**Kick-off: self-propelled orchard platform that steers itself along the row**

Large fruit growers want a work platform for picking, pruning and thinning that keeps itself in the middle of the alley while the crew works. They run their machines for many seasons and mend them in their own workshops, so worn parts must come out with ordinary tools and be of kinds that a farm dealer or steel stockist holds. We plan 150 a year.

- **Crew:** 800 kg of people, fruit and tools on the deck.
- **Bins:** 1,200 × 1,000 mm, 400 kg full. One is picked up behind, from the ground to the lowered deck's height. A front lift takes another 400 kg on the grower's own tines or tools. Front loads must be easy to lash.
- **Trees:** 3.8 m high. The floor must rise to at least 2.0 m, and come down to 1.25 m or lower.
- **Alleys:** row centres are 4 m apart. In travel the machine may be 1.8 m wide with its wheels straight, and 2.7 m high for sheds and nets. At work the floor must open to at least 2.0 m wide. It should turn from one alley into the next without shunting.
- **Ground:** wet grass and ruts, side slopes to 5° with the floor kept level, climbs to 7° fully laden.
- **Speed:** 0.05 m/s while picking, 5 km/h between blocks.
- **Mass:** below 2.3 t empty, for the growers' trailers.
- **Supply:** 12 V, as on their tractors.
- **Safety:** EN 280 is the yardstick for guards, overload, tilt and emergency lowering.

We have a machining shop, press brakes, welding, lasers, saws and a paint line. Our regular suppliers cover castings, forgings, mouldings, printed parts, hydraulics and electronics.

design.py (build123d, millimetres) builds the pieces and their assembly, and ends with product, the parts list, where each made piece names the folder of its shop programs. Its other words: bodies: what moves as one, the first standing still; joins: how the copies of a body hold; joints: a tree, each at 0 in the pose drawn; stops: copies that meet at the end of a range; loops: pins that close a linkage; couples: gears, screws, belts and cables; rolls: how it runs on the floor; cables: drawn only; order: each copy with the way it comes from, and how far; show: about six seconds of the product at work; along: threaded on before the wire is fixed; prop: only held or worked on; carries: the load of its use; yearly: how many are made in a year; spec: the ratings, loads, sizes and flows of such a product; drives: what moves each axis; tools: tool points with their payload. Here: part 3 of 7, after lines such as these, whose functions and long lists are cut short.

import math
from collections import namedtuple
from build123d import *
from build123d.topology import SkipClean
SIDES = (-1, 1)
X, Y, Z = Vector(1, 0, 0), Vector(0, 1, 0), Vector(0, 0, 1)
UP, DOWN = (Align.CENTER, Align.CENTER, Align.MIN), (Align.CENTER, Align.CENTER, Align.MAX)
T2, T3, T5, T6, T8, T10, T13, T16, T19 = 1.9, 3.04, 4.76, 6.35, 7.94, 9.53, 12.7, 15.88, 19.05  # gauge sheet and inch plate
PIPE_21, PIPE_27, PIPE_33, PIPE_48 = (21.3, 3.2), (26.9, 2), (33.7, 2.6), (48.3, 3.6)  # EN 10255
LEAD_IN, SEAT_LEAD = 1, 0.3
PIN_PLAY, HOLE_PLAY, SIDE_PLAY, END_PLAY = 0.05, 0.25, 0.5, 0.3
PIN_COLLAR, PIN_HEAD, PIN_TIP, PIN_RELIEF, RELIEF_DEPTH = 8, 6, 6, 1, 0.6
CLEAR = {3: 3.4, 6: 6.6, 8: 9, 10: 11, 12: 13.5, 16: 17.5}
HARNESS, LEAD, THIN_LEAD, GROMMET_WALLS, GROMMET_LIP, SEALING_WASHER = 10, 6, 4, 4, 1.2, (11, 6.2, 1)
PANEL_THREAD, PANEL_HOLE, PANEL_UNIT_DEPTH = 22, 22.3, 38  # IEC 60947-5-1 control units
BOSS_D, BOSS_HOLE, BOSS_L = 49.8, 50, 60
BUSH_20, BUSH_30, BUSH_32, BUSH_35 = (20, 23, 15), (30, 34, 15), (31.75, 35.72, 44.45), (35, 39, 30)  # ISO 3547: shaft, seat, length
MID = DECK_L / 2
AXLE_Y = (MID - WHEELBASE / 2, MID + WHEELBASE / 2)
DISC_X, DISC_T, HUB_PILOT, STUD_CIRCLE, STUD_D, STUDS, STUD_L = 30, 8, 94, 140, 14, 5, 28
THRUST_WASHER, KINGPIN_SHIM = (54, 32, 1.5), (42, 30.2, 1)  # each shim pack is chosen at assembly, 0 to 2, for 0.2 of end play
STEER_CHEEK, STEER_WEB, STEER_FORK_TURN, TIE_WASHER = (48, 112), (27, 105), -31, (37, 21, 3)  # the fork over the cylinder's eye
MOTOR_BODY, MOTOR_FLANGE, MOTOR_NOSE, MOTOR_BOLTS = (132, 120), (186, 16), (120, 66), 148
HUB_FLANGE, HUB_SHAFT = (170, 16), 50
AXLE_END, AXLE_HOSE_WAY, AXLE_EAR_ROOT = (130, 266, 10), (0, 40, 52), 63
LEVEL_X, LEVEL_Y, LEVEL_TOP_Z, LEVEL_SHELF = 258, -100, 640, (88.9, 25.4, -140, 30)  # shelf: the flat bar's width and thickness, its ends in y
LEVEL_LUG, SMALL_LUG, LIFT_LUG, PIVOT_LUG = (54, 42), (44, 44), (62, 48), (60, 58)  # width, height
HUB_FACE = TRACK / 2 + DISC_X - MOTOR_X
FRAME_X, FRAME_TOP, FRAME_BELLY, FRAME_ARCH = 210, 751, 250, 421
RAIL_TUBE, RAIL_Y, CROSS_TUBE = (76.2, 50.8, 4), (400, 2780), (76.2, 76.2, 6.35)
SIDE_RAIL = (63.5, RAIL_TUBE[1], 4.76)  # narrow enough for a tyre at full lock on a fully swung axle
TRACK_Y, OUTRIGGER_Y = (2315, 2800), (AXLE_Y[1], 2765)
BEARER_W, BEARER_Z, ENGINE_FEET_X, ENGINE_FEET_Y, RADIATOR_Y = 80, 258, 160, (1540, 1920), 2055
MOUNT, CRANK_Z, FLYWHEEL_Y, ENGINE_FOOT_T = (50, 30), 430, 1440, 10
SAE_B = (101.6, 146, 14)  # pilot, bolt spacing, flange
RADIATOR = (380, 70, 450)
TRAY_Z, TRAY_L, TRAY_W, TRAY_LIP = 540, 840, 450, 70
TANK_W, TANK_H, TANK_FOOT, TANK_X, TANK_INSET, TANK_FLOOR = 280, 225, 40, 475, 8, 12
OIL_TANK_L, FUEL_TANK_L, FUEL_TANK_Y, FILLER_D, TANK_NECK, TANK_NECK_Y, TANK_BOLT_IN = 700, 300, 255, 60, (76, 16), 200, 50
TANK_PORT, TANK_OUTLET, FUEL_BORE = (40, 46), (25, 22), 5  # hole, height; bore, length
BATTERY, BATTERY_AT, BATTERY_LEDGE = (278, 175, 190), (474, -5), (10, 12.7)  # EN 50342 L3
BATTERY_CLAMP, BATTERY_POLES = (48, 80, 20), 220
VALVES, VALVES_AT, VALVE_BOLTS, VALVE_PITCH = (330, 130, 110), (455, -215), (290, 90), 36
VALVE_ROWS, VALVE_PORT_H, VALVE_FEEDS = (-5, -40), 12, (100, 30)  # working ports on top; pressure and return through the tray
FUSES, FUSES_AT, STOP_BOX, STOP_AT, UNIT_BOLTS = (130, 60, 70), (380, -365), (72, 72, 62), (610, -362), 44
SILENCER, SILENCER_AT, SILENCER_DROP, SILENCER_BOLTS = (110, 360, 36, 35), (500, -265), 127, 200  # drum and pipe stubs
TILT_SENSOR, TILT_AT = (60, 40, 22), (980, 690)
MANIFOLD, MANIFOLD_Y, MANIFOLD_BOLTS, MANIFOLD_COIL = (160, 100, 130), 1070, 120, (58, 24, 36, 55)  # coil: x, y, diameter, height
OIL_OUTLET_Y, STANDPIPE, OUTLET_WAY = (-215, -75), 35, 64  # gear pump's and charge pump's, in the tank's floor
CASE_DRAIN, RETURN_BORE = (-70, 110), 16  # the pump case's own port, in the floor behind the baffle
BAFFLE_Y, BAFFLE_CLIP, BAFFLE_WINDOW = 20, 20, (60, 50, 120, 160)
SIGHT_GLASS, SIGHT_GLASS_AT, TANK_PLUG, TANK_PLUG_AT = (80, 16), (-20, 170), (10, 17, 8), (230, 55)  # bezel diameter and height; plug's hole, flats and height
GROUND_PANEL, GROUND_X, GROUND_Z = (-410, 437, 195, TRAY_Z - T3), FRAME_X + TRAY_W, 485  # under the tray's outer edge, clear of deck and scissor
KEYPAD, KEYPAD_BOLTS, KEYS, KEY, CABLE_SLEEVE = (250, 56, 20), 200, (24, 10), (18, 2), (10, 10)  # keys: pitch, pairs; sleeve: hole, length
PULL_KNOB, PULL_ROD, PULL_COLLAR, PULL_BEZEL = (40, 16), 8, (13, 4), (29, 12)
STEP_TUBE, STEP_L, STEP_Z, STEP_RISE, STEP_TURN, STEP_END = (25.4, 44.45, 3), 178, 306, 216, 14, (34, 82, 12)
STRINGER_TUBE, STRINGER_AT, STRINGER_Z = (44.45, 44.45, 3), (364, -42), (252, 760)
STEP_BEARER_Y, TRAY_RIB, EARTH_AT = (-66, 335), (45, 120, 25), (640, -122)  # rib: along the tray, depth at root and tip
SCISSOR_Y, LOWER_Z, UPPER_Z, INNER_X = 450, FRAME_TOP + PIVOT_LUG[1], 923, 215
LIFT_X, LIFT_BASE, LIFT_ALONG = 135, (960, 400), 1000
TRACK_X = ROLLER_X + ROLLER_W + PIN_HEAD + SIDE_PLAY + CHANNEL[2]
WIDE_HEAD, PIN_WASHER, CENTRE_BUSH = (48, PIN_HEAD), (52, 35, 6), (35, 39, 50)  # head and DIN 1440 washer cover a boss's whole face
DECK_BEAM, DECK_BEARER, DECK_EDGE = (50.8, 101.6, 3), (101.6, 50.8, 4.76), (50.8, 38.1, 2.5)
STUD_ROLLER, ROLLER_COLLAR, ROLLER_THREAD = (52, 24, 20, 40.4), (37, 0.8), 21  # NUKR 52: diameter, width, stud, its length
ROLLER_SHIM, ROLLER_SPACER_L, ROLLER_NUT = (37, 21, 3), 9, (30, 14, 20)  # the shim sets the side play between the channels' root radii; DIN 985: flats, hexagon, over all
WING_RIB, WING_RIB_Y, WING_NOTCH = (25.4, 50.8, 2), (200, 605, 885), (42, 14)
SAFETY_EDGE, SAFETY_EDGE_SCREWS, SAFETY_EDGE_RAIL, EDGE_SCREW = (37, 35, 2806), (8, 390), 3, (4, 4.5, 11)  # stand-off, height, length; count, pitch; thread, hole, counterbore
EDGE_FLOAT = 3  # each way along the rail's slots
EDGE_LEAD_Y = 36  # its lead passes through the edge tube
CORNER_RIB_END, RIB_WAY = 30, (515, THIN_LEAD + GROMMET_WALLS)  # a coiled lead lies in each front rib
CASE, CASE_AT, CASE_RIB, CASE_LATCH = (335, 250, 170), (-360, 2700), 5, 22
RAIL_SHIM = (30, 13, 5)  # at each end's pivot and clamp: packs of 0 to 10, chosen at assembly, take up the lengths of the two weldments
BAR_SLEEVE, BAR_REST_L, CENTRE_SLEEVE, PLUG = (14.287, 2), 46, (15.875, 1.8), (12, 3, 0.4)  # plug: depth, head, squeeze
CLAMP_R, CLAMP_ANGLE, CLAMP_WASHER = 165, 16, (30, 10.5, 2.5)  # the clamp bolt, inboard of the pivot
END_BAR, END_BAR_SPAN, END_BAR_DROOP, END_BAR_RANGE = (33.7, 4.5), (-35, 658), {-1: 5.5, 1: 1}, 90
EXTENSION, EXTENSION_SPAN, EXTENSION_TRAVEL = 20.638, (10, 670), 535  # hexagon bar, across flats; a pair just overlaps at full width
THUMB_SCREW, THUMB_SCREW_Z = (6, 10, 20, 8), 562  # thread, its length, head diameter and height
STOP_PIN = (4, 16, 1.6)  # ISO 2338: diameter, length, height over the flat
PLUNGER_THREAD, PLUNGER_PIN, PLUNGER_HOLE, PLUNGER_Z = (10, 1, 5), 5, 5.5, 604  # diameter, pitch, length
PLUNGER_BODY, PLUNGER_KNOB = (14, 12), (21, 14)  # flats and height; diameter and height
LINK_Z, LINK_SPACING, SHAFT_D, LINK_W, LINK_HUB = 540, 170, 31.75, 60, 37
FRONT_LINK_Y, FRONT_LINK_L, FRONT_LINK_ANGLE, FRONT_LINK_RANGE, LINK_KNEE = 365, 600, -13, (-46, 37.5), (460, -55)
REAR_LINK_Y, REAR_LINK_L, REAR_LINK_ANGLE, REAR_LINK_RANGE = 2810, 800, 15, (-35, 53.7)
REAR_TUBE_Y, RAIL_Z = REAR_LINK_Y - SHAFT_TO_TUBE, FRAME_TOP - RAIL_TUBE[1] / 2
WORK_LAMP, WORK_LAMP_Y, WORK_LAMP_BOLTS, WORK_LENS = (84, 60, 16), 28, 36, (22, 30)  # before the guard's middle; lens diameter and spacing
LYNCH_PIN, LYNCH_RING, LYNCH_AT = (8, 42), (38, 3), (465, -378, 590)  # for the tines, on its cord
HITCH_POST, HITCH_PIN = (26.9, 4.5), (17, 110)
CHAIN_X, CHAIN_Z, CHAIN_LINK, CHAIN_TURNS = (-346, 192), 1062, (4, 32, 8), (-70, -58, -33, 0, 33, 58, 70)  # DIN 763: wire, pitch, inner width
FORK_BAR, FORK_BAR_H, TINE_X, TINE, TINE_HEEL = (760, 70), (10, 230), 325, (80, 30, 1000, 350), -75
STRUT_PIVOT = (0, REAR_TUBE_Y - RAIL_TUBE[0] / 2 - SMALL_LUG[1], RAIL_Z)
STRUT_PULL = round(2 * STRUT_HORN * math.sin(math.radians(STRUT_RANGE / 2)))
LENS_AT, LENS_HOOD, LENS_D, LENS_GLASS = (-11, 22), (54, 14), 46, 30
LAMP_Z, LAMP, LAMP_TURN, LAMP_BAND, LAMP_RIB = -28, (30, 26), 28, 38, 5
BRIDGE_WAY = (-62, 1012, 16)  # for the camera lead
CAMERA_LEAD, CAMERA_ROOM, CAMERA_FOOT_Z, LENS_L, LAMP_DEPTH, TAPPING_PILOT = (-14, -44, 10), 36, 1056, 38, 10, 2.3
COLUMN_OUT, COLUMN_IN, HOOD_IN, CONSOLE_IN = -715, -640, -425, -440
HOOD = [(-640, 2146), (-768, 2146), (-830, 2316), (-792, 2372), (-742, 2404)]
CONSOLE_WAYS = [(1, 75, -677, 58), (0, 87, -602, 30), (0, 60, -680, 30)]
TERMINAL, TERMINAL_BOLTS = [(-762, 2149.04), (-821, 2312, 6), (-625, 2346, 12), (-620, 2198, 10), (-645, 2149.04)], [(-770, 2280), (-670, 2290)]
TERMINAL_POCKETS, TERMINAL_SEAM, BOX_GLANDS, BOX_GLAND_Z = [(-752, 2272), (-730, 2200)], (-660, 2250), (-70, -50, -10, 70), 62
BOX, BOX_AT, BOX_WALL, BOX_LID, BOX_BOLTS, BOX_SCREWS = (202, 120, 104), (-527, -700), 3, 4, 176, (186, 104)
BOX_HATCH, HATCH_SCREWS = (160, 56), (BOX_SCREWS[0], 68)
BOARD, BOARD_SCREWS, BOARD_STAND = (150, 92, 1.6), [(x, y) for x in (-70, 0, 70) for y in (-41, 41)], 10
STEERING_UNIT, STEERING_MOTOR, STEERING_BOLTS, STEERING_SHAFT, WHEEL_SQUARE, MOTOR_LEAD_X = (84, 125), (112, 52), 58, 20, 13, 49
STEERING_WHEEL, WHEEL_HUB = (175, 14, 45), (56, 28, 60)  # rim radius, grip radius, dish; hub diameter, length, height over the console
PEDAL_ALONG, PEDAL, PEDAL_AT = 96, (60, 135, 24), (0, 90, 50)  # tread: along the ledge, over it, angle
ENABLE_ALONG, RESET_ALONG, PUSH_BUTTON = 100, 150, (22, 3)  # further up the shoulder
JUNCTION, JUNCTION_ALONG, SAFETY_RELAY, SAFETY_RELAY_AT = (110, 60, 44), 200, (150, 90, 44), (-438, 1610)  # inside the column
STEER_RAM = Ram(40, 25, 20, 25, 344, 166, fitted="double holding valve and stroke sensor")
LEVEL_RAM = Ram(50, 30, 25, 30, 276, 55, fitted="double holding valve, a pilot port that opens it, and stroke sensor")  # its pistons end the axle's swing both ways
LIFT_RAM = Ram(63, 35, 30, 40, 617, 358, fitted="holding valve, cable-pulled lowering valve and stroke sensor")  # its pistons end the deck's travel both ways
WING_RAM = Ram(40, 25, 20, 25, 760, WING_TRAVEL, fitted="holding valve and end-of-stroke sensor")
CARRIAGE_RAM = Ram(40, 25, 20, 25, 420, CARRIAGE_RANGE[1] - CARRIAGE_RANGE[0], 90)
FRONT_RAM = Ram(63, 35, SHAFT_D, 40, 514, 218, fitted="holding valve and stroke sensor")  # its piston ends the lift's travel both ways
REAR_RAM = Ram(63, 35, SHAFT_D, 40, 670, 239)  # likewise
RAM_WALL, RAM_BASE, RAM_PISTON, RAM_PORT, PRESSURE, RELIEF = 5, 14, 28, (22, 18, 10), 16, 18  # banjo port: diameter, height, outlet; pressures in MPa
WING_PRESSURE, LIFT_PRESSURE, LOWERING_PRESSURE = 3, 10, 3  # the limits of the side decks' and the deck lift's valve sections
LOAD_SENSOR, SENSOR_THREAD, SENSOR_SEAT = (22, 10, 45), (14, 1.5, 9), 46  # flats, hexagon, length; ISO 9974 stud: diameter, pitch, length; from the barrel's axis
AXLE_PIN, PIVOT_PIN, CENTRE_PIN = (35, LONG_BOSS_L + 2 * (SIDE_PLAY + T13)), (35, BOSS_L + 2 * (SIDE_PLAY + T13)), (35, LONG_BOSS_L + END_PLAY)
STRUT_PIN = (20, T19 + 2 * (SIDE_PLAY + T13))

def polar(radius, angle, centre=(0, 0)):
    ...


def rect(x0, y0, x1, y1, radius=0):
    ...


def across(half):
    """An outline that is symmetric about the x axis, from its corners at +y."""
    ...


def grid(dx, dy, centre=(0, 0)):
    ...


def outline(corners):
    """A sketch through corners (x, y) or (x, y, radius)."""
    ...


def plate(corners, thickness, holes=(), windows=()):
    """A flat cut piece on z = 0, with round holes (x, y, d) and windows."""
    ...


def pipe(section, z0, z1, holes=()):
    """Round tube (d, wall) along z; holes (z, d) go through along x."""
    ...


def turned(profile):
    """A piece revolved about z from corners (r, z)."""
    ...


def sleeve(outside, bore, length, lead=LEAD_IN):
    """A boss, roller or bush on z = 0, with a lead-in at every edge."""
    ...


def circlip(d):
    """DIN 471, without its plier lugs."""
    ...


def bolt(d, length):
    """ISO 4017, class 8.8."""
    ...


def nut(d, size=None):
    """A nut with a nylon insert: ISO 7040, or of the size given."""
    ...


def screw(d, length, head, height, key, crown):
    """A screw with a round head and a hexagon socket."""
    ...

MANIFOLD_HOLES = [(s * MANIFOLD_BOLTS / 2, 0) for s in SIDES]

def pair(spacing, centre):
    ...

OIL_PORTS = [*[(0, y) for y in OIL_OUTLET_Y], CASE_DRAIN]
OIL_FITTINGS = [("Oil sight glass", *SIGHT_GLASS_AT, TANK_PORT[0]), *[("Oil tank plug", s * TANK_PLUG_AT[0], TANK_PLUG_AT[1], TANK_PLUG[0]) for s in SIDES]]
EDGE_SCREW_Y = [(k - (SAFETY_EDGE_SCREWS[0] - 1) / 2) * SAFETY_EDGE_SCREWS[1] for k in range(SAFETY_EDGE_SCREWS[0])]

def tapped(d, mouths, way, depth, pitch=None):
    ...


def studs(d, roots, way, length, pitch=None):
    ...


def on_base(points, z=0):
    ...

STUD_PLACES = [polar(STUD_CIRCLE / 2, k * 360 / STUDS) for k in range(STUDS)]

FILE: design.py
def make_wheel_hub():
    with BuildPart() as part:
        Cylinder(HUB_SHAFT * 0.7 - 0.5, MOTOR_FLANGE[1])
        Cylinder(HUB_SHAFT / 2, HUB_FACE, align=UP)
        with Locations((0, 0, HUB_FACE)):
            Cylinder(HUB_FLANGE[0] / 2, HUB_FLANGE[1], align=DOWN)
            Cylinder(HUB_PILOT / 2, HUB_PILOT, align=UP)
            with Locations(*STUD_PLACES):
                Cylinder(STUD_D / 2, STUD_L, align=UP)
        chamfer(part.edges().group_by(Axis.Z)[-1], 8)
    return part.part


def ram_name(ram):
    return f"hydraulic cylinder {ram.bore}/{ram.rod} x {ram.stroke}, {ram.closed} closed, eye ends for {ram.pin} mm pins, with {ram.fitted}, 180 bar"


def ram_force(ram, pulling=False, pressure=PRESSURE):
    return pressure * math.pi / 4 * (ram.bore ** 2 - pulling * ram.rod ** 2)


def ram_stations(ram):
    """From the rear pin: the barrel's shoulder, the two ends of its chamber, and its mouth."""
    neck = ram.pin + 6
    end = neck + RAM_BASE + RAM_PISTON + ram.stroke
    return neck, neck + RAM_BASE, end, min(end + 1.5 * ram.rod, ram.closed - neck - 12)


def ram_eye(ram, x, way):
    with BuildPart() as part:
        with BuildSketch(Plane.XZ):
            with Locations((x, 0)):
                Circle(0.95 * ram.pin)
                Rectangle(ram.pin + 8, 1.4 * ram.pin, align=(Align.MIN if way > 0 else Align.MAX, Align.CENTER))
                Circle(ram.pin / 2 + 0.1, mode=Mode.SUBTRACT)
        extrude(amount=ram.eye / 2, both=True)
    return part.part


def ram_barrel(ram):
    """The rear pin lies along y at the origin, the rod points to +x and the ports are turned from +z."""
    neck, start, end, mouth = ram_stations(ram)
    with BuildPart() as part:
        with Locations(Plane.YZ.offset(neck)):
            Cylinder(ram.bore / 2 + RAM_WALL, mouth - neck, align=UP)
        chamfer(part.edges().filter_by(GeomType.CIRCLE), 2)
        with Locations((start + RAM_BASE, 0, 0), (end - RAM_BASE, 0, 0)), Locations(Rot(ram.port_turn, 0, 0)):
            Cylinder(RAM_PORT[0] / 2, ram.bore / 2 + RAM_WALL + RAM_PORT[1], align=UP)
        add(ram_eye(ram, 0, 1))
        with Locations(Plane.YZ.offset(start)):
            Cylinder(ram.bore / 2, end - start, align=UP, mode=Mode.SUBTRACT)
            Cylinder(ram.rod / 2 + 0.05, ram.closed, align=UP, mode=Mode.SUBTRACT)
    return part.part


def ram_rod(ram):
    """The rod's pin lies along y at the origin, the piston toward -x."""
    neck, start, _, _ = ram_stations(ram)
    with BuildPart() as part:
        with Locations(Plane.YZ.offset(start - ram.closed)):
            Cylinder(ram.bore / 2 - 0.05, RAM_PISTON, align=UP)
            Cylinder(ram.rod / 2, ram.closed - start - neck, align=UP)
        add(ram_eye(ram, 0, -1))
    return part.part


def ram_grams(ram):
    return round(7.85e-3 * math.pi * ((ram.bore + RAM_WALL) * RAM_WALL * (ram.stroke + 100) + 20 * ram.bore ** 2), -2)


def make_steering_cylinder_barrel():
    return ram_barrel(STEER_RAM)


def make_steering_cylinder_rod():
    return ram_rod(STEER_RAM)


def make_levelling_cylinder_barrel():
    return ram_barrel(LEVEL_RAM)


def make_levelling_cylinder_rod():
    return ram_rod(LEVEL_RAM)


SENSOR_PORT = (ram_stations(LIFT_RAM)[1], 0, -SENSOR_SEAT)


def make_lift_cylinder_barrel():
    """Its gauge port lies between the piston and the holding valve, so the load is read at rest too."""
    d, _, length = SENSOR_THREAD
    with BuildPart() as part:
        add(ram_barrel(LIFT_RAM))
        with Locations(SENSOR_PORT):
            Cylinder(d, SENSOR_SEAT - LIFT_RAM.bore / 2 - LEAD_IN, align=UP)
            Cylinder(d / 2, length + 2, align=UP, mode=Mode.SUBTRACT)
    return part.part


def make_lift_cylinder_rod():
    return ram_rod(LIFT_RAM)


def make_side_deck_cylinder_barrel():
    return ram_barrel(WING_RAM)


def make_side_deck_cylinder_rod():
    return ram_rod(WING_RAM)


def make_carriage_cylinder_barrel():
    return ram_barrel(CARRIAGE_RAM)


def make_carriage_cylinder_rod():
    return ram_rod(CARRIAGE_RAM)


def make_front_lift_cylinder_barrel():
    return ram_barrel(FRONT_RAM)


def make_front_lift_cylinder_rod():
    return ram_rod(FRONT_RAM)


def make_rear_lift_cylinder_barrel():
    return ram_barrel(REAR_RAM)


def make_rear_lift_cylinder_rod():
    return ram_rod(REAR_RAM)


def bush(size):
    """Drawn at its fitted size: as sold it is 0.04 to 0.09 over its H7 seat."""
    return sleeve(size[1], size[0], size[2], SEAT_LEAD)


def make_tie_rod_bush():
    return bush(BUSH_20)


def make_kingpin_bush():
    return bush(BUSH_30)


def make_link_bush():
    return bush(BUSH_32)


def make_pivot_bush():
    return bush(BUSH_35)


def make_centre_bush():
    return bush(CENTRE_BUSH)


def make_thrust_washer():
    return sleeve(*THRUST_WASHER, SEAT_LEAD)


def make_track_roller():
    (d, width, stud, length), (collar, stand) = STUD_ROLLER, ROLLER_COLLAR
    with BuildPart() as part:  # the ring turns on the stud; one solid
        with Locations((0, 0, stand)):
            Cylinder(d / 2, width, align=UP)
        chamfer(part.edges().filter_by(GeomType.CIRCLE), LEAD_IN)
        Cylinder(collar / 2, width + 2 * stand, align=UP)
        Cylinder(stud / 2, length, align=DOWN)
    return part.part


def washer(outside, bore, thickness):
    return pipe((outside, (outside - bore) / 2), 0, thickness)


def make_kingpin_shim():
    return washer(*KINGPIN_SHIM)


def make_tie_rod_washer():
    return washer(*TIE_WASHER)


def make_pin_washer():
    return washer(*PIN_WASHER)


def make_roller_shim():
    return washer(*ROLLER_SHIM)


def make_roller_nut():
    return nut(STUD_ROLLER[2], ROLLER_NUT)


def make_clamp_washer():
    return washer(*CLAMP_WASHER)


def make_rail_shim():
    return washer(*RAIL_SHIM)


def make_sealing_washer():
    return washer(*SEALING_WASHER)


ENGINE_FOOT_Z = BEARER_Z + T13 + MOUNT[1]
PUMP_BOLTS = [(s * SAE_B[1] / 2, 0, 0) for s in SIDES]
ENGINE_BLOCKS = [(-110, 60, -120, 110, 490, 130), (-92, 150, -178, 92, 430, -110), (-96, 90, 120, 96, 460, 220), (-70, 110, 210, 70, 440, 278), (-158, 160, 140, -90, 420, 195), (100, 180, 20, 165, 330, 130)]  # block, sump, head, rocker cover, manifold, injection pump
ENGINE_DRUMS = [(0, 0, 0, 290, 70), (0, 480, 0, 120, 40), (0, 480, 110, 70, 55), (0, 530, 110, 320, 30), (-138, 300, 65, 110, 130), (145, 135, -50, 80, 170), (135, 170, 215, 110, 250), (-140, 350, -30, 76, 90)]  # flywheel housing, pulley, water pump, fan, alternator, starter, air cleaner, oil filter
PUMP_BLOCKS = [(-52, -190, -78, 52, -10, 78), (-40, -170, 70, 40, -60, 122), (-46, -300, -52, 46, -185, 52)]  # piston pump, its control and port block, gear pump
GOVERNOR = (112, 115, 40, 164, 180, 100)  # on the injection pump's rack
ENGINE = "three-cylinder diesel engine 0.9 l, 16 kW at 3200 rpm, guarded fan, SAE B pump drive, 12 V starter, 40 A alternator, and electronic governor, 1000 to 3200 rpm by CAN, 12 V 3 A"


def blocks(sizes, radius):
    with BuildPart() as part:
        for x0, y0, z0, x1, y1, z1 in sizes:
            with BuildSketch(Plane.XY.offset(z0)):
                add(outline(rect(x0, y0, x1, y1, radius)))
            extrude(amount=z1 - z0)
    return part.part


def make_engine():
    with BuildPart() as part:
        add(blocks(ENGINE_BLOCKS, 18))
        for x, y, z, d, length in ENGINE_DRUMS:
            with Locations(Plane((x, y, z), z_dir=Y)):
                Cylinder(d / 2, length, align=UP)
        with Locations(*[(0, y - FLYWHEEL_Y, ENGINE_FOOT_Z - CRANK_Z) for y in ENGINE_FEET_Y]):
            add(plate(rect(-ENGINE_FEET_X - 26, -26, ENGINE_FEET_X + 26, 26, 20), ENGINE_FOOT_T, [(s * ENGINE_FEET_X, 0, CLEAR[10]) for s in SIDES]))
        for mouth, d, depth in [((0, 0, 0), SAE_B[0] + PIN_PLAY, 11), ((0, 0, 0), 22.3, 44), *[(p, 12, 24) for p in PUMP_BOLTS]]:
            with Locations(Plane(mouth, z_dir=Y)):
                Cylinder(d / 2, depth, align=UP, mode=Mode.SUBTRACT)
    return part.part


def make_governor_actuator():
    """Holds the speed that the throttle keys ask for, and falls back to idle without the bus."""
    return blocks([GOVERNOR], 6)


def make_tandem_pump():
    pilot, spacing, flange = SAE_B
    with BuildPart() as part:
        add(blocks(PUMP_BLOCKS, 12))
        with BuildSketch(Plane.XZ):
            SlotCenterToCenter(spacing, 30)
            Circle(pilot / 2 + 10)
            with Locations(*pair(spacing, (0, 0))):
                Circle(CLEAR[12] / 2, mode=Mode.SUBTRACT)
        extrude(amount=flange)
        with Locations(Plane((0, 0, 0), z_dir=Y)):
            Cylinder(pilot / 2, 9.5, align=UP)
            Cylinder(11.1, 41, align=UP)
    return part.part


def make_engine_mount():
    with BuildPart() as part:
        Cylinder(MOUNT[0] / 2, MOUNT[1], align=UP)
        Cylinder(5, 12, align=DOWN)
        with Locations((0, 0, MOUNT[1])):
            Cylinder(5, 13, align=DOWN, mode=Mode.SUBTRACT)
    return part.part


def unit(size, radius, holes, d, knobs=()):
    """A housing on z = 0 with tapped holes in its base, and round features (x, y, d, height) on its top."""
    with BuildPart() as part:
        Box(*size, align=UP)
        fillet(part.edges().filter_by(Axis.Z), radius)
        for x, y, knob, height in knobs:
            with Locations((x, y, size[2])):
                Cylinder(knob / 2, height, align=UP)
        with Locations(*holes):
            Cylinder(d / 2, 2.5 * d, align=UP, mode=Mode.SUBTRACT)
    return part.part


UNIT_HOLES, RADIATOR_HOLES = pair(UNIT_BOLTS, (0, 0)), pair(2 * ENGINE_FEET_X, (0, 0))
UNIT_THREADS = tapped(6, on_base(UNIT_HOLES), Z, 15)


def make_radiator():
    width, depth, height = RADIATOR
    with BuildPart() as part:
        add(unit(RADIATOR, 6, RADIATOR_HOLES, 8, [(0, 0, 44, 16)]))
        with Locations((0, 0, height / 2)), GridLocations(20, 0, 17, 1):
            Box(8, depth, height - 100, mode=Mode.SUBTRACT)
    return part.part


def make_silencer():
    d, length, stub, reach = SILENCER
    with BuildPart() as part:
        with Locations(Plane((0, 0, -SILENCER_DROP), z_dir=X)):
            Cylinder(d / 2, length)
            fillet(part.edges().filter_by(GeomType.CIRCLE), 15)
            Cylinder(stub / 2, length + 2 * reach)
        with Locations(*pair(SILENCER_BOLTS, (0, 0))):
            Box(30, 24, SILENCER_DROP, align=DOWN)
            Cylinder(4, 20, align=DOWN, mode=Mode.SUBTRACT)
    return part.part


def tank_fitting(neck, depth, height):
    with BuildPart() as part:
        Cylinder(neck / 2 + 14, height, align=UP)
        fillet(part.edges().group_by(Axis.Z)[-1], 6)
        Cylinder(neck / 2, depth, align=DOWN)
    return part.part


NECK_THREAD = studs(FILLER_D, [(0, 0, 0)], -Z, TANK_NECK[1] + T5, 2)


def make_tank_neck():
    return sleeve(TANK_NECK[0], FILLER_D, TANK_NECK[1], SEAT_LEAD)


def make_filler_cap():
    return tank_fitting(FILLER_D, 60, 30)


def make_return_filter():
    return tank_fitting(FILLER_D, 140, 45)


def tank_port(bore, inside=T5):
    seat, tail, length = TANK_PORT[0] / 2 - 0.1, max(bore / 2 + 2, 9), TANK_OUTLET[1]
    return turned([(bore / 2, -inside), (seat, -inside), (seat, 0), (seat + 4, 0), (seat + 4, T5), (tail, T5), (tail, length), (bore / 2, length)])


def make_oil_outlet():
    return tank_port(TANK_OUTLET[0], STANDPIPE)


def make_case_drain_port():
    return tank_port(RETURN_BORE)


def make_fuel_outlet():
    return tank_port(FUEL_BORE)


def make_tank_drain():
    return tank_port(0)


def make_oil_sight_glass():
    (d, height), seat = SIGHT_GLASS, TANK_PORT[0] / 2 - 0.1
    return turned([(0, -T5), (seat, -T5), (seat, 0), (d / 2, 0), (d / 2, height, 5), (seat + T5, height), (seat, height - T5), (0, height - T5)])


def make_oil_tank_plug():
    """A sampling point on each side of the baffle."""
    hole, flats, height = TANK_PLUG
    with BuildPart() as part:
        with BuildSketch():
            RegularPolygon(flats / 2, 6, major_radius=False)
        extrude(amount=height)
        Cylinder(hole / 2 - 0.1, T5, align=DOWN)
    return part.part


def make_battery():
    (length, width, height), (ledge, ledge_height) = BATTERY, BATTERY_LEDGE
    with BuildPart() as part:
        Box(length - 2 * ledge, width, height - 18, align=UP)
        fillet(part.edges().filter_by(Axis.Z), 6)
        Box(length, width - 20, ledge_height, align=UP)
        with Locations(*pair(BATTERY_POLES, (0, 0))):
            Cylinder(9, height, align=UP)
    return part.part


VALVE_BANK = ("hydraulic valve bank, 12 V, with unloading and relief valves: six CAN-bus solenoid sections, one with a float position, and three with plain 1.5 A coils, "
              f"two limited to {10 * WING_PRESSURE} bar and one to {10 * LIFT_PRESSURE} bar up and {10 * LOWERING_PRESSURE} bar down")


def make_valve_bank():
    return unit(VALVES, 5, grid(*VALVE_BOLTS), 8, [((k - 4) * VALVE_PITCH, y, d, height) for k in range(9) for y, d, height in ((42, 32, 60), *[(row, 20, VALVE_PORT_H) for row in VALVE_ROWS])])


def make_drive_manifold():
    x, *coil = MANIFOLD_COIL
    return unit(MANIFOLD, 4, MANIFOLD_HOLES, 8, [(s * x, *coil) for s in SIDES])


def make_junction_box():
    return unit(JUNCTION, 6, UNIT_HOLES, 6)


def make_safety_relay():
    return unit(SAFETY_RELAY, 6, UNIT_HOLES, 6)


def cable_sleeve(length=CABLE_SLEEVE[1]):
    """Moulded onto a unit's lead, it lines the hole in the sheet."""
    return pipe((CABLE_SLEEVE[0] - 2 * HOLE_PLAY, (CABLE_SLEEVE[0] - LEAD) / 2 - HOLE_PLAY), -length, 0)


def make_keypad():
    """Hold-to-run keys in pairs: deck, left and right side deck, front lift, carriage, rear lift, levelling, rear steering, throttle; horn and guidance."""
    pitch, pairs = KEYS
    keys = [((k - (pairs - 1) / 2) * pitch, s * pitch / 2, *KEY) for k in range(pairs) for s in SIDES]
    with BuildPart() as part:
        add(unit(KEYPAD, 8, pair(KEYPAD_BOLTS, (0, 0)), 6, keys))
        add(cable_sleeve())
    return part.part


def make_fuse_box():
    return unit(FUSES, 6, UNIT_HOLES, 6, [(35, 0, 36, 22)])


STOP_STATION = "emergency stop station, 40 mm head, 2 NC, IP65"


def make_stop_station():
    return unit(STOP_BOX, 8, UNIT_HOLES, 6)


def mushroom():
    with BuildPart() as part:
        with Locations((0, 0, 20)):
            Cylinder(20, 19, align=UP)
        fillet(part.edges().group_by(Axis.Z)[-1], 9)
        Cylinder(14.5, 20, align=UP)
    return part.part


def make_stop_station_head():
    return mushroom()


def panel_unit(front):
    """A control unit for a 22 mm hole: what stands before the panel, and the threaded body behind it."""
    with BuildPart() as part:
        add(front)
        Cylinder(PANEL_THREAD / 2, 14, align=DOWN)
        Cylinder(PANEL_THREAD / 2 - 1.5, PANEL_UNIT_DEPTH, align=DOWN)
    return part.part


PANEL_THREADS = studs(PANEL_THREAD, [(0, 0, 0)], -Z, 14, 1.5)


def make_stop_button():
    return panel_unit(mushroom())


def push_button():
    with BuildPart() as part:  # the cap springs back; one solid
        add(pull_bezel())
        Cylinder(PUSH_BUTTON[0] / 2, PULL_BEZEL[1] + PUSH_BUTTON[1], align=UP)
    return part.part


def make_enabling_button():
    return push_button()


def make_reset_button():
    return push_button()


def make_key_switch():
    with BuildPart() as front:
        Cylinder(30, 12, align=UP)
        fillet(front.edges().group_by(Axis.Z)[-1], 4)
        Cylinder(12, 20, align=UP)
        Box(20, 3, 45, align=UP)
    return panel_unit(front.part)


def make_travel_control():
    return panel_unit(turned([(0, 0), (14, 0), (14, 3), (6, 4), (6, 12), (15, 26, 14), (13, 56, 10), (0, 56)]))


def make_ground_selector():
    with BuildPart() as part:
        add(pull_bezel())
        Box(20, 3, 36, align=UP)
    return part.part


def pull_bezel():
    with BuildPart() as part:
        Cylinder(PULL_BEZEL[0] / 2, PULL_BEZEL[1], align=UP)
    return panel_unit(part.part)


def pull_knob():
    (d, height), seat = PULL_KNOB, PULL_BEZEL[1]
    return turned([(0, seat), (PULL_ROD, seat), (PULL_ROD, 2 * seat), (d / 2, 2 * seat, 4), (d / 2, 2 * seat + height, 6), (0, 2 * seat + height)])


def make_lowering_handle():
    with BuildPart() as part:  # the knob springs back; one solid
        add(pull_bezel())
        add(pull_knob())
    return part.part


STRUT_CONTROL = "turn-to-lock pull handle 22 mm, with its own brake, and 6 mm Bowden cable with clevis"


def make_strut_handle_body():
    with BuildPart() as part:
        add(pull_bezel())
        Hole(PULL_ROD / 2 + PIN_PLAY)
        with Locations((0, 0, LEAD_IN - PANEL_UNIT_DEPTH)):
            Cylinder(PULL_COLLAR[0] / 2 + PIN_PLAY, STRUT_PULL + PULL_COLLAR[1] + 2 * LEAD_IN, align=UP, mode=Mode.SUBTRACT)
    return part.part


def make_strut_handle():
    with BuildPart() as part:
        add(pull_knob())
        with Locations((0, 0, 2 * LEAD_IN - PANEL_UNIT_DEPTH)):
            Cylinder(PULL_ROD / 2, PANEL_UNIT_DEPTH + PULL_BEZEL[1], align=UP)
            Cylinder(PULL_COLLAR[0] / 2, PULL_COLLAR[1], align=UP)
    return part.part


def make_panel_nut():
    return sleeve(29, PANEL_THREAD, 6, SEAT_LEAD)


def make_horn():
    return turned([(3, 0), (10, 0), (10, 4), (42, 4), (42, 18, 4), (20, 34, 6), (0, 34), (0, 15), (3, 15)])


def make_safety_edge():
    """It covers the side floor's inner edge at full travel. A boot pressed against it stops the side deck's way in, and only the way out stays free."""
    (stand, height, length), (_, hole, counterbore) = SAFETY_EDGE, EDGE_SCREW
    fixed, *slotted = EDGE_SCREW_Y  # the screw beside the lead locates the rail; the others stand in slots
    with BuildPart() as part:  # rail and hollow rubber as one solid
        Box(length, height, stand, align=UP)
        fillet(part.edges().filter_by(Axis.X).group_by(Axis.Z)[-1], 6)
        with Locations((fixed, 0, stand)):
            CounterBoreHole(hole / 2, counterbore / 2, stand - SAFETY_EDGE_RAIL)
        for width, floor in ((hole, 0), (counterbore, SAFETY_EDGE_RAIL)):
            with BuildSketch(Plane.XY.offset(floor)):
                with Locations(*[(y, 0) for y in slotted]):
                    SlotCenterToCenter(2 * EDGE_FLOAT, width)
            extrude(amount=stand, mode=Mode.SUBTRACT)
        with Locations((EDGE_LEAD_Y - MID, 0, 0)):
            add(cable_sleeve(DECK_EDGE[0] + T3))
    return part.part


def make_tilt_sensor():
    return unit(TILT_SENSOR, 5, UNIT_HOLES, 6)


def make_load_sensor():
    flats, hexagon, length = LOAD_SENSOR
    with BuildPart() as part:
        with BuildSketch():
            RegularPolygon(flats / 2, 6, major_radius=False)
        extrude(amount=hexagon)
        Cylinder(flats / 2 - LEAD_IN, length, align=UP)
        Cylinder(SENSOR_THREAD[0] / 2, SENSOR_THREAD[2], align=DOWN)
    return part.part


def make_pedal():
    width, length, thickness = PEDAL
    with BuildPart() as part:
        add(unit((70, width - 10, 22), 5, UNIT_HOLES, 6))
        add(cable_sleeve())
        with Locations((0, 0, 20)):
            Box(36, 26, PEDAL_AT[1] - 24, align=UP)
        with Locations(Location((PEDAL_AT[0], 0, PEDAL_AT[1]), (0, -PEDAL_AT[2], 0))):
            add(plate(rect(-length / 2, -width / 2, length / 2, width / 2, 8), thickness))
    return part.part


TERMINAL_W = HOOD_IN + 1 - COLUMN_OUT - T3
TERMINAL_FEET = [(BOX_AT[1], HOOD[0][1] + T3, x - COLUMN_OUT - T3) for x, _ in pair(BOX_BOLTS, BOX_AT)]


def make_guidance_terminal():
    with BuildPart() as part:
        add(plate(TERMINAL, TERMINAL_W))
        with Locations(*TERMINAL_BOLTS):
            Cylinder(3, 16, align=UP, mode=Mode.SUBTRACT)
        with Locations(*[Plane(foot, z_dir=Y) for foot in TERMINAL_FEET]):
            Cylinder(3, 15, align=UP, mode=Mode.SUBTRACT)
        with Locations(*on_base(TERMINAL_POCKETS, TERMINAL_W)):
            Box(55, 40, 8, mode=Mode.SUBTRACT)
        with Locations((*TERMINAL_SEAM, TERMINAL_W)):
            Box(4, 220, 6, mode=Mode.SUBTRACT)
        with Locations((TERMINAL[2][0], TERMINAL_BOLTS[0][1] - 10, TERMINAL_W / 2)):
            Box(10, 110, 200, mode=Mode.SUBTRACT)  # the screen
    return part.part


ENCLOSURE = "polycarbonate enclosure 202 x 120 x 104, IP66, drilled to order"
BOX_DEPTH = BOX[2] - BOX_LID
HATCH_FACE = Plane((0, BOX[1] / 2, BOX_DEPTH / 2), x_dir=X, z_dir=Y)


def make_interface_box():
    length, width, _ = BOX
    with BuildPart() as part:
        add(plate(rect(-length / 2, -width / 2, length / 2, width / 2, 4), BOX_DEPTH, [(x, y, CLEAR[6]) for x, y in pair(BOX_BOLTS, (0, 0))]))
        with BuildSketch(Plane.XY.offset(BOX_WALL)):
            Rectangle(length - 2 * BOX_WALL, width - 2 * BOX_WALL)
            with Locations(*grid(*BOX_SCREWS)):
                RectangleRounded(12, 12, 2, mode=Mode.SUBTRACT)
        extrude(amount=BOX_DEPTH, mode=Mode.SUBTRACT)
        with Locations(*on_base(BOARD_SCREWS, BOX_WALL)):
            Cylinder(3.5, BOARD_STAND, align=UP)
            Cylinder(TAPPING_PILOT / 2, BOARD_STAND, align=UP, mode=Mode.SUBTRACT)
        with Locations(*on_base(grid(*BOX_SCREWS), BOX_DEPTH)):
            Cylinder(TAPPING_PILOT / 2, 12, align=DOWN, mode=Mode.SUBTRACT)
        with Locations(HATCH_FACE):
            Box(*BOX_HATCH, BOX_WALL, align=DOWN, mode=Mode.SUBTRACT)
            with Locations(*grid(*HATCH_SCREWS)):
                Cylinder(TAPPING_PILOT / 2, 11, align=DOWN, mode=Mode.SUBTRACT)
        for k, x in enumerate(BOX_GLANDS):
            with Locations(Plane((x, -width / 2, BOX_GLAND_Z), z_dir=Y)):
                Cylinder(((LEAD if k else HARNESS) + GROMMET_WALLS) / 2, 2 * BOX_WALL, mode=Mode.SUBTRACT)
    return part.part


def make_interface_box_lid():
    length, width, _ = BOX
    return plate(rect(-length / 2, -width / 2, length / 2, width / 2, 4), BOX_LID, [(x, y, CLEAR[3]) for x, y in grid(*BOX_SCREWS)])


def make_interface_box_front():
    half_length, half_height = BOX[0] / 2 - LEAD_IN, BOX_DEPTH / 2 - LEAD_IN
    return plate(rect(-half_length, -half_height, half_length, half_height, 2), BOX_WALL, [(x, y, CLEAR[3]) for x, y in grid(*HATCH_SCREWS)])


STEERING_HOLES = grid(STEERING_BOLTS, STEERING_BOLTS)
AUTOSTEER = "steering wheel ring motor 12 V 50 W, 7 N m, with encoder, CAN driver and column shaft"
WHEEL_NUT_Z = WHEEL_HUB[2] + WHEEL_HUB[1]


def make_steering_unit():
    side, length = STEERING_UNIT
    with BuildPart() as part:
        add(unit((side, side, length), 8, STEERING_HOLES, 10))
        Cylinder(STEERING_SHAFT / 2 + 0.1, 24, align=UP, mode=Mode.SUBTRACT)
    return part.part


def make_steering_motor_stator():
    d, height = STEERING_MOTOR
    with BuildPart() as part:
        add(sleeve(d, STEERING_SHAFT + PIN_PLAY, height))
        with Locations((0, 0, height / 2)):
            Cylinder(d / 4 + 0.5, height / 2 + 0.2, mode=Mode.SUBTRACT)
        with Locations(*on_base(STEERING_HOLES, height)):
            CounterBoreHole(CLEAR[10] / 2, 9, 10)
    return part.part


def make_steering_motor_rotor():
    d, height = STEERING_MOTOR
    with BuildPart() as part:
        with Locations((0, 0, -24)):
            Cylinder(STEERING_SHAFT / 2, WHEEL_HUB[2] + 24, align=UP)
        with Locations((0, 0, height / 2)):
            Cylinder(d / 4, height / 2)
        with Locations((0, 0, WHEEL_HUB[2])):
            Box(WHEEL_SQUARE, WHEEL_SQUARE, WHEEL_HUB[1] - 4, align=UP)
            Cylinder(6, WHEEL_HUB[1] + 17, align=UP)
    return part.part


def make_steering_wheel():
    (rim, grip, dish), (hub, length, _) = STEERING_WHEEL, WHEEL_HUB
    with BuildPart() as part, SkipClean():
        Cylinder(hub / 2, length, align=UP)
        for angle in (30, 150, 270):
            root, tip = Vector(*polar(hub / 3, angle), length / 2), Vector(*polar(rim, angle), dish)
            with BuildSketch(Plane(root, x_dir=(*polar(1, angle + 90), 0), z_dir=tip - root)):
                RectangleRounded(2 * grip, grip, grip / 3)
            extrude(amount=(tip - root).length)
        with Locations((0, 0, dish)):
            Torus(rim, grip, rotation=(0, 0, 90))
        with Locations((*polar(rim - 1, 12), dish)):
            add(turned([(0, 5), (7, 5), (7, 17), (19, 24, 6), (19, 46, 12), (0, 46)]))
        Box(WHEEL_SQUARE + 0.1, WHEEL_SQUARE + 0.1, length, align=UP, mode=Mode.SUBTRACT)
    return part.part


CAMERA_MODULE, LAMP_MODULE = "sealed camera module with wide-angle lens, CAN, 12 V 3 W", "sealed LED lamp module 12 V 3 W"


def make_camera_module():
    return turned([(0, -LENS_L), (LENS_D / 2, -LENS_L), (LENS_D / 2, 1), (LENS_GLASS / 2 + 2, 1), (LENS_GLASS / 2, -4), (0, -4)])


def dome(d, height):
    return turned([(0, 0), (d / 2, 0), (d / 2, height / 4), (d / 5, height, d / 3), (0, height)])


def make_camera_lens():
    return dome(LENS_GLASS, 4)


def make_lamp_module():
    return plate(rect(-LAMP[0] / 2, -LAMP[1] / 2, LAMP[0] / 2, LAMP[1] / 2, 1), LAMP_DEPTH)


def make_lamp_lens():
    return dome(LAMP[1] - 6, 3)


WORK_LAMP_UNIT = "sealed LED work lamp 84 x 60 with two lenses, 12 V 4 W, IP67"
WORK_LAMP_HOLES = [(WORK_LAMP[0] / 2, s * WORK_LAMP_BOLTS / 2, 0) for s in SIDES]


def make_work_lamp():
    with BuildPart() as part:
        Box(*WORK_LAMP)
        fillet(part.edges().filter_by(Axis.Z), 5)
        with Locations(*[Plane(hole, z_dir=X) for hole in WORK_LAMP_HOLES]):
            Cylinder(3, 14, align=DOWN, mode=Mode.SUBTRACT)
    return part.part


def make_work_lamp_lens():
    return dome(WORK_LENS[0], 3)


def make_retaining_chain():
    wire, pitch, inner = CHAIN_LINK
    r = (inner + wire) / 2
    side = (pitch + wire) / 2 - r
    with BuildPart() as link:
        with BuildLine():
            Line((0, -r), (side, -r))
            ThreePointArc((side, -r), (side + r, 0), (side, r))
            Line((side, r), (-side, r))
            ThreePointArc((-side, r), (-side - r, 0), (-side, -r))
            Line((-side, -r), (0, -r))
        with BuildSketch(Plane.YZ):
            with Locations((-r, 0)):
                Circle(wire / 2)
        sweep()
    links, here = [], (0, 0)
    for k, turn in enumerate(CHAIN_TURNS):
        links.append(Location(polar(pitch / 2 - 0.5, turn, here), turn) * Rot(45 * (-1) ** k, 0, 0) * link.part.solid())
        here = polar(pitch - 1, turn, here)
    return Part(links)


def plug(section):
    depth, head, squeeze = PLUG
    r = section[0] / 2 - section[1] + squeeze / 2
    return turned([(0, -depth), (r - LEAD_IN, -depth), (r, LEAD_IN - depth), (r, 0), (section[0] / 2, 0), (section[0] / 2, head, head - LEAD_IN), (0, head)])


def make_end_bar_plug():
    return plug(END_BAR)


def make_extension_cap():
    depth = EXTENSION_SPAN[1] - END_BAR_SPAN[1]
    with BuildPart() as part:
        Cylinder(END_BAR[0] / 2 - END_PLAY, depth + PLUG[1], align=UP)
        fillet(part.edges().group_by(Axis.Z)[-1], PLUG[1])
        with BuildSketch():
            RegularPolygon((EXTENSION + PIN_PLAY) / 2, 6, major_radius=False)
        extrude(amount=depth, mode=Mode.SUBTRACT)
    return part.part


def make_stop_pin():
    d, length, _ = STOP_PIN
    with BuildPart() as part:
        Cylinder(d / 2, length, align=UP)
        chamfer(part.edges().filter_by(GeomType.CIRCLE), d / 10)
    return part.part


def make_thumb_screw():
    d, length, head, height = THUMB_SCREW
    return turned([(0, -length), (d / 2, -length), (d / 2, 0), (head / 2, 0, LEAD_IN), (head / 2, height, LEAD_IN), (0, height)])

PLUNGER_THREADS = studs(PLUNGER_THREAD[0], [(0, 0, 0)], -Z, PLUNGER_THREAD[2], PLUNGER_THREAD[1])


def plunger():
    """Its sprung pin rides on the extension's flat; one solid."""
    (flats, height), (knob, grip) = PLUNGER_BODY, PLUNGER_KNOB
    with BuildPart() as part:
        with Locations((0, 0, height)):
            Cylinder(knob / 2, grip, align=UP)
        fillet(part.edges().group_by(Axis.Z)[-1], 5)
        with BuildSketch():
            RegularPolygon(flats / 2, 6, major_radius=False)
        extrude(amount=height)
        Cylinder(PLUNGER_THREAD[0] / 2, PLUNGER_THREAD[2], align=DOWN)
        Cylinder(PLUNGER_PIN / 2, (END_BAR[0] - EXTENSION) / 2, align=DOWN)
    return part.part


def make_extension_plunger():
    return plunger()


def make_extension_interlock():
    return plunger()


def make_low_rail_plug():
    return plug(PIPE_21)


def make_hoop_plug():
    return plug(PIPE_33)


def grommet(hole, bore, wall=T3):
    r = hole / 2
    return turned(across([(r, wall / 2), (r + GROMMET_LIP, wall / 2), (r + GROMMET_LIP, (wall + T3) / 2), (bore / 2, (wall + T3) / 2)]))


def make_grommet():
    return grommet(LEAD + GROMMET_WALLS, LEAD)


def make_harness_grommet():
    return grommet(HARNESS + GROMMET_WALLS, HARNESS)


def make_rib_grommet():
    return grommet(RIB_WAY[1], THIN_LEAD, WING_RIB[2])


def make_bridge_grommet():
    return grommet(BRIDGE_WAY[2], BRIDGE_WAY[2] - GROMMET_WALLS, T8)


def make_axle_grommet():
    return grommet(AXLE_HOSE_WAY[2], AXLE_HOSE_WAY[2] - GROMMET_WALLS, T16)


def make_hose_grommet():
    return grommet(CONSOLE_WAYS[0][3], CONSOLE_WAYS[0][3] - GROMMET_WALLS)


def make_console_grommet():
    return grommet(CONSOLE_WAYS[1][3], CONSOLE_WAYS[1][3] - GROMMET_WALLS)


def make_hitch_pin():
    d, length = HITCH_PIN
    with BuildPart() as part:
        Cylinder(d / 2, length, align=DOWN)
        Cylinder(d / 2 + 3, 12, align=UP)
        with Locations((0, -d, 7)):
            Torus(d + 5, 2.5)
    return part.part


def make_lynch_pin():
    """It hangs by its head, which is at the origin."""
    (d, length), (ring, wire) = LYNCH_PIN, LYNCH_RING
    with BuildPart() as part:
        Cylinder(d / 2, length + d, align=DOWN)
        Cylinder(d / 2 + wire, d + wire, align=DOWN)
        with Locations(Plane((0, 0, -(ring + d) / 2), x_dir=X, z_dir=Y)):
            Torus(ring / 2, wire / 2)
    return part.part


def make_fork_tine():
    width, thickness, length, height = TINE
    with BuildPart() as part:
        with BuildSketch(Plane.YZ):
            add(outline([(0, height), (0, 0, thickness), (length / 3, 0), (length, thickness - 8), (length, thickness), (thickness, thickness, 12), (thickness, height)]))
        extrude(amount=width / 2, both=True)
        with Locations(*[Plane((0, 0, z - TINE_HEEL), z_dir=Y) for z in FORK_BAR_H]):
            Cylinder(CLEAR[16] / 2, thickness, align=UP, mode=Mode.SUBTRACT)
    return part.part


def make_equipment_case():
    length, width, height = CASE
    with BuildPart() as part:
        Box(length - 16, width - 16, height, align=UP)
        fillet(part.edges().filter_by(Axis.Z), 22)
        fillet(part.edges().group_by(Axis.Z)[0] + part.edges().group_by(Axis.Z)[-1], 14)
        with Locations((0, 0, 0.66 * height)):
            add(plate(rect(-length / 2, -width / 2, length / 2, width / 2, 26), 16))
        with Locations((0, 0, 0.85 * height)):
            add(plate(rect(4 - length / 2, 4 - width / 2, length / 2 - 4, width / 2 - 4, 24), CASE_RIB))
        with Locations((0, 0, height / 2)), GridLocations(0.55 * length, 0, 2, 1):
            with GridLocations(CASE_LATCH + CASE_RIB, 0, 2, 1):
                Box(CASE_RIB, width + 4, height - 30)
            with Locations((0, 0, 0.2 * height)):
                Box(CASE_LATCH, width + 2, 2 * CASE_LATCH)
    return part.part


def make_circlip_20():
    return circlip(20)


def make_circlip_25():
    return circlip(25)


def make_circlip_30():
    return circlip(30)


def make_circlip_35():
    return circlip(35)


def make_bolt_m6x16():
    return bolt(6, 16)


def make_bolt_m8x20():
    return bolt(8, 20)


def make_bolt_m8x35():
    return bolt(8, 35)


def make_bolt_m10x20():
    return bolt(10, 20)


def make_bolt_m10x45():
    return bolt(10, 45)


def make_bolt_m10x65():
    return bolt(10, 65)


def make_bolt_m12x25():
    return bolt(12, 25)


def make_bolt_m12x30():
    return bolt(12, 30)


def make_bolt_m12x60():
    return bolt(12, 60)


def make_bolt_m12x80():
    return bolt(12, 80)


def make_bolt_m16x50():
    return bolt(16, 50)


def make_bolt_m20x240():
    return bolt(20, 240)


def make_button_screw_m4x8():
    return screw(4, 8, 7.6, 2.2, 2.5, 1.8)


def make_button_screw_m6x12():
    return screw(6, 12, 10.5, 3.3, 4, 2.7)


def make_button_screw_m6x16():
    return screw(6, 16, 10.5, 3.3, 4, 2.7)


def make_cap_screw_m10x60():
    return screw(10, 60, 16, 10, 8, 1)


def make_lock_nut_m8():
    return nut(8)


def make_lock_nut_m10():
    return nut(10)


def make_lock_nut_m12():
    return nut(12)


def make_lock_nut_m20():
    return nut(20)


def make_tapping_screw_2_9x9_5():
    return screw(2.9, 9.5, 5.5, 2.4, 2, 1)


def make_tapping_screw_2_9x13():
    return screw(2.9, 13, 5.5, 2.4, 2, 1)


# ---------------------------------------------------------------- where each piece goes, in the order of assembly
PLACES, BODIES, JOINS, GROUPS = {}, {"front axle": []}, [], []
JOINTS, LOOPS, COUPLES, STOPS, DRIVES, PORTS, FRAMES = [], [], [], [], [], {}, {}


def at(origin, z=Z, x=None):
    return Plane(origin, x_dir=x, z_dir=z).location


def amid(origin, thickness, z=Z, x=X):
    """A flat piece, or a sleeve, with its middle plane through origin."""
    return at(Vector(origin) - z * (thickness / 2), z, x)


def lengthwise(x, thickness, y=0, z=0):
    """A flat piece drawn in (y, z)."""
    return amid((x, y, z), thickness, X, Y)


def crosswise(y, thickness, x=0, z=0, side=1):
    """A flat piece drawn in (x, z)."""
    return amid((x, y, z), thickness, -Y * side, X * side)


class Stage:
    """A group that is built aside. Places and directions are given in its frame."""

    def __init__(self, name, body, frame=Location()):
        self.name, self.body, self.frame, self.steps = name, body, frame, []

    def point(self, *point):
        return (self.frame * Pos(*point)).position

    def way(self, vector):
        return self.point(*vector) - self.frame.position

    def step(self, names, come):
        """come: the way that it comes from, as long as its travel, or a list of such moves."""
        if isinstance(come, list):
            self.steps.append({"put": names, "path": [self.way(move) for move in come]})
        else:
            self.steps.append({"put": names, "from": self.way(come).normalized(), "travel": round(come.length) if come.length > 2 else 150})

    def put(self, piece, place, come=None, body=None, **joins):
        """Places a copy and joins it to others. Without come, it goes in with the copy before it."""
        PLACES.setdefault(piece, []).append(self.frame * place)
        name = f"{piece}-{len(PLACES[piece])}"
        BODIES.setdefault(body or self.body, []).append(name)
        for kind, others in joins.items():
            JOINS.extend([name, other, kind] for other in ([others] if isinstance(others, str) else others))
        if come is None:
            self.steps[-1]["put"].append(name)
        else:
            self.step([name], come)
        return name

    def fit(self, other, come):
        GROUPS.append({"group": other.name, "steps": other.steps})
        self.step(["@" + other.name], come)

    def screws(self, piece, seats, out, body=None, travel=45):
        """Screws or nuts that bear on seats and come from the way out."""
        return [self.put(piece, at(seat, out), None if k else out * travel, body) for k, seat in enumerate(seats)]

    def bolted(self, d, length, seats, out, grip, body=None):
        bolts = self.screws(f"Bolt M{d}x{length}", seats, out, body, length + 5)
        self.screws(f"Lock nut M{d}", [Vector(seat) - out * grip for seat in seats], -out, body, length - grip + 5)
        return bolts

    def rollers(self, seats, out, stand_off=False):
        """Track rollers on a plate's face. A shim and a spacer keep each nut off the end of its thread; with the spacer under the roller, the stud stands out less behind."""
        packing = [("Roller shim", ROLLER_SHIM[2]), ("Roller spacer", ROLLER_SPACER_L)]
        (first, before), (second, behind) = packing[::-1] if stand_off else packing
        self.screws(first, seats, out, travel=10)
        self.screws("Track roller", [seat + out * before for seat in seats], out)
        self.screws(second, [seat - out * T8 for seat in seats], -out, travel=35)
        self.screws("Roller nut", [seat - out * (T8 + behind) for seat in seats], -out, travel=25)

    def clip(self, d, seat, way, shaft, body=None, detour=()):
        come = way * (PIN_TIP + 1)
        self.put(f"Circlip {d}", at(seat + way * (END_PLAY + 0.05), way), [come, *detour] if detour else come, body, snap=shaft)

    def pinned(self, piece, size, middle, way, body=None, detour=(), clip_detour=(), washer=False):
        """A headed pin pushed in along way, and its circlip; a detour is the rest of the way out."""
        d, grip = size
        come = -way * (grip + PIN_TIP + 2)
        name = self.put(piece, at(Vector(middle) - way * (grip / 2), way), [come, *detour] if detour else come, body)
        if washer:
            self.screws("Pin washer", [Vector(middle) + way * (grip / 2 - PIN_WASHER[2])], way, body, 20)
        self.clip(d, Vector(middle) + way * (grip / 2), way, name, body, clip_detour)
        return name

    def lugs(self, piece, middle, axis, up, gap, base):
        """Two lugs welded on a base, either side of an eye; a mandrel keeps their holes in line meanwhile."""
        return [self.put(piece, amid(Vector(middle) + axis * (s * (gap / 2 + SIDE_PLAY + T13 / 2)), T13, axis, up.cross(axis)), up, weld=base) for s in SIDES]

    def bushed(self, piece, size, middle, axis, seat):
        self.put(piece, amid(middle, size[2], axis, None), axis * BOSS_L, press=seat)

    def ram(self, kind, ram, name, base, tip, ports, come, bodies=None, rod_turn=0):
        """A cylinder between two pins; its barrel and rod are bodies of their own unless bodies names others."""
        bodies = bodies or (name + " barrel", name + " rod")
        way = (Vector(tip) - Vector(base)).normalized()
        ports = (ports - way * ports.dot(way)).normalized()
        _, start, end, _ = ram_stations(ram)
        out = ports.rotate(Axis((0, 0, 0), way), ram.port_turn) * (ram.bore / 2 + RAM_WALL + RAM_PORT[2])
        PORTS[name] = [(bodies[0], self.point(*(Vector(base) + way * x + out))) for x in (start + RAM_BASE, end - RAM_BASE)]
        return [self.put(kind + " cylinder barrel", at(base, ports, way), come, bodies[0]), self.put(kind + " cylinder rod", at(tip, ports, way) * Rot(rod_turn, 0, 0), None, bodies[1])]

    def joint(self, name, kind, on, moves, point, axis, **words):
        JOINTS.append({"name": name, "type": kind, "on": on, "moves": moves, "at": self.point(*point), "axis": self.way(axis), **words})

    def loop(self, first, second, point, axis, **words):
        LOOPS.append({"between": [first, second], "at": self.point(*point), "axis": self.way(axis), **words})

    def ram_joints(self, name, on, to, base, tip, axis):
        self.joint(name + " barrel", "hinge", on, name + " barrel", base, axis)
        self.joint(name + " rod", "slide", name + " barrel", name + " rod", tip, (Vector(tip) - Vector(base)).normalized())
        self.loop(name + " rod", to, tip, axis)


def drive(joint, by, rated, speed, limited=False):
    """An axis worked by cylinders, whose holding valves are its brake; the peak is at the relief pressure, unless its valve section is limited."""
    DRIVES.append({"joint": joint, "by": by, "rated": round(rated, -1), "peak": round(rated if limited else rated * RELIEF / PRESSURE, -1), "speed": speed, "brake": True})


def lever(pivot, base, tip):
    """Metres from a pivot to a cylinder's line."""
    return (Vector(base) - Vector(pivot)).cross((Vector(tip) - Vector(base)).normalized()).length / 1000


HAND = {1: "left", -1: "right"}
AXLES = list(zip(("front", "rear"), (1, -1), AXLE_Y))
machine = Stage("machine", "chassis")


def half_turn(y, side):
    return Pos(0, y, 0) * Rot(0, 0, 90 - 90 * side)


def build_chassis():
    frame = Stage("chassis weldment", "chassis")
    right = frame.put("Chassis side", lengthwise(T8 / 2 - FRAME_X, T8), Z)
    cross, rear_cross = (frame.put("Frame cross tube", at((0, y, RAIL_Z), X, Y), X, weld=right) for y in (SCISSOR_Y, REAR_TUBE_Y))
    for y, way, base in ((FRONT_LINK_Y, -Y, cross), (REAR_LINK_Y, Y, rear_cross)):
        frame.lugs("Shaft lug", (0, y, LINK_Z + LINK_SPACING), Z.cross(way), way, FRONT_RAM.eye, base)
    frame.lugs("Small cylinder lug", STRUT_PIVOT, X, -Y, T19, rear_cross)
    bearer = frame.put("Cylinder bearer", at((0, LIFT_BASE[0], LIFT_BASE[1] - LIFT_LUG[1] - CROSS_TUBE[1] / 2), X, Y), X, weld=right)
    members = [frame.put("Axle pivot plate", crosswise(y + s * (AXLE_PIN[1] - T13) / 2, T13), X, weld=right) for y in AXLE_Y for s in SIDES]
    members += [frame.put("Engine bearer", Pos(0, y, BEARER_Z), X, weld=right) for y in ENGINE_FEET_Y]
    members += [frame.put(piece, Pos(0, y, BEARER_Z), X, weld=right) for piece, y in (("Radiator bearer", RADIATOR_Y), ("Manifold bearer", MANIFOLD_Y))]
    members += [cross, rear_cross, bearer]
    left = frame.put("Chassis side", lengthwise(FRAME_X - T8 / 2, T8), X, weld=members)
    for s, side in zip(SIDES, (right, left)):
        rail = frame.put("Chassis rail", at((s * (FRAME_X + SIDE_RAIL[0] / 2), 0, RAIL_Z), Y, X), X * s, weld=side)
        frame.lugs("Lift cylinder lug", (s * LIFT_X, *LIFT_BASE), X, Z, LIFT_RAM.eye, bearer)
        for _, turn, y in AXLES:
            frame.lugs("Levelling head lug", (s * LEVEL_X, y + turn * LEVEL_Y, LEVEL_TOP_Z), Y, X * s, LEVEL_RAM.eye, side)
        for k, base in zip(SIDES, (cross, rail)):
            frame.put("Scissor pivot lug", lengthwise(s * (INNER_X + k * (PIVOT_PIN[1] - T13) / 2), T13, SCISSOR_Y, LOWER_Z), Z, weld=base)
        outriggers = [frame.put("Track outrigger", crosswise(y, T10, side=s), X * s, weld=rail) for y in OUTRIGGER_Y]
        frame.put("Roller track", at((s * TRACK_X, TRACK_Y[0], LOWER_Z), Y, -Z * s), Z, weld=outriggers)
        shelf = frame.put("Battery tray" if s > 0 else "Oil tank tray", at((0, MID, TRAY_Z), X * s, Y * s), X * s, weld=side)
        frame.put("Tray rib", crosswise(MID + TRAY_RIB[0], T5, s * FRAME_X, TRAY_Z - T3, s), X * s, weld=[side, shelf])
    frame.put("Ground panel", lengthwise(GROUND_X - T5 / 2, T5, MID), X, weld=shelf)
    x, y = STRINGER_AT
    bearer = frame.put("Step bearer", at((FRAME_X + RAIL_TUBE[0] / 2, 0, RAIL_Z), Y, X), X, weld=left)
    arm = frame.put("Step arm", at((0, y, RAIL_Z), X, Y), X, weld=bearer)
    stringer = frame.put("Step stringer", Pos(x, y, 0), X, weld=arm)
    out = Vector(*polar(1, -STEP_TURN))
    for k in range(3):
        root = Vector(x + STRINGER_TUBE[0] / 2, y, STEP_Z + k * STEP_RISE - STEP_TUBE[1] / 2)
        step = frame.put("Step", at(root, out, out.cross(Z)), X, weld=stringer)
        frame.put("Step end", at(root + out * STEP_L - Z * (STEP_TUBE[1] / 2 + 1), out, Z.cross(out)), X, weld=step)
    machine.fit(frame, Z)
    strut = machine.put("Maintenance strut", amid(STRUT_PIVOT, T19, -X, -Y), Z, "maintenance strut")
    machine.pinned("Strut pin", STRUT_PIN, STRUT_PIVOT, X)
    machine.joint("maintenance strut", "hinge", "chassis", "maintenance strut", STRUT_PIVOT, -X)
    STOPS.extend({"joint": "strut handle", "at": pull, "between": [strut, stop]} for pull, stop in ((0, members[2]), (STRUT_PULL, rear_cross)))


def build_tank(name, kind, length, frame):
    tank = Stage(name, "chassis", frame)
    shell = tank.put(kind + " shell", at((0, 0, 0), -Y, X), Z)
    ports = {-1: "Tank drain", 1: "Tank drain" if kind == "Oil tank" else "Fuel outlet"}
    if kind == "Oil tank":
        tank.put("Oil tank baffle", crosswise(BAFFLE_Y, T3), -Z * TANK_H, weld=shell)
        for piece, y, z, _ in OIL_FITTINGS:
            tank.put(piece, at((-TANK_W / 2, y, z), -X), -X * 30, weld=shell)
    floor = tank.put(kind + " floor", Pos(0, 0, TANK_FLOOR), -Z, weld=shell)
    if kind == "Oil tank":
        for place in OIL_PORTS:
            tank.put("Case drain port" if place == CASE_DRAIN else "Oil outlet", at((*place, TANK_FLOOR), -Z), -Z, weld=floor)
    for s in SIDES:
        end = tank.put("Tank end", crosswise(s * (length / 2 - TANK_INSET), T3), Y * s, weld=[shell, floor])
        tank.put(ports[s], at((0, s * (length / 2 - TANK_INSET + T3 / 2), TANK_PORT[1]), Y * s), Y * s, weld=end)
    return tank, shell
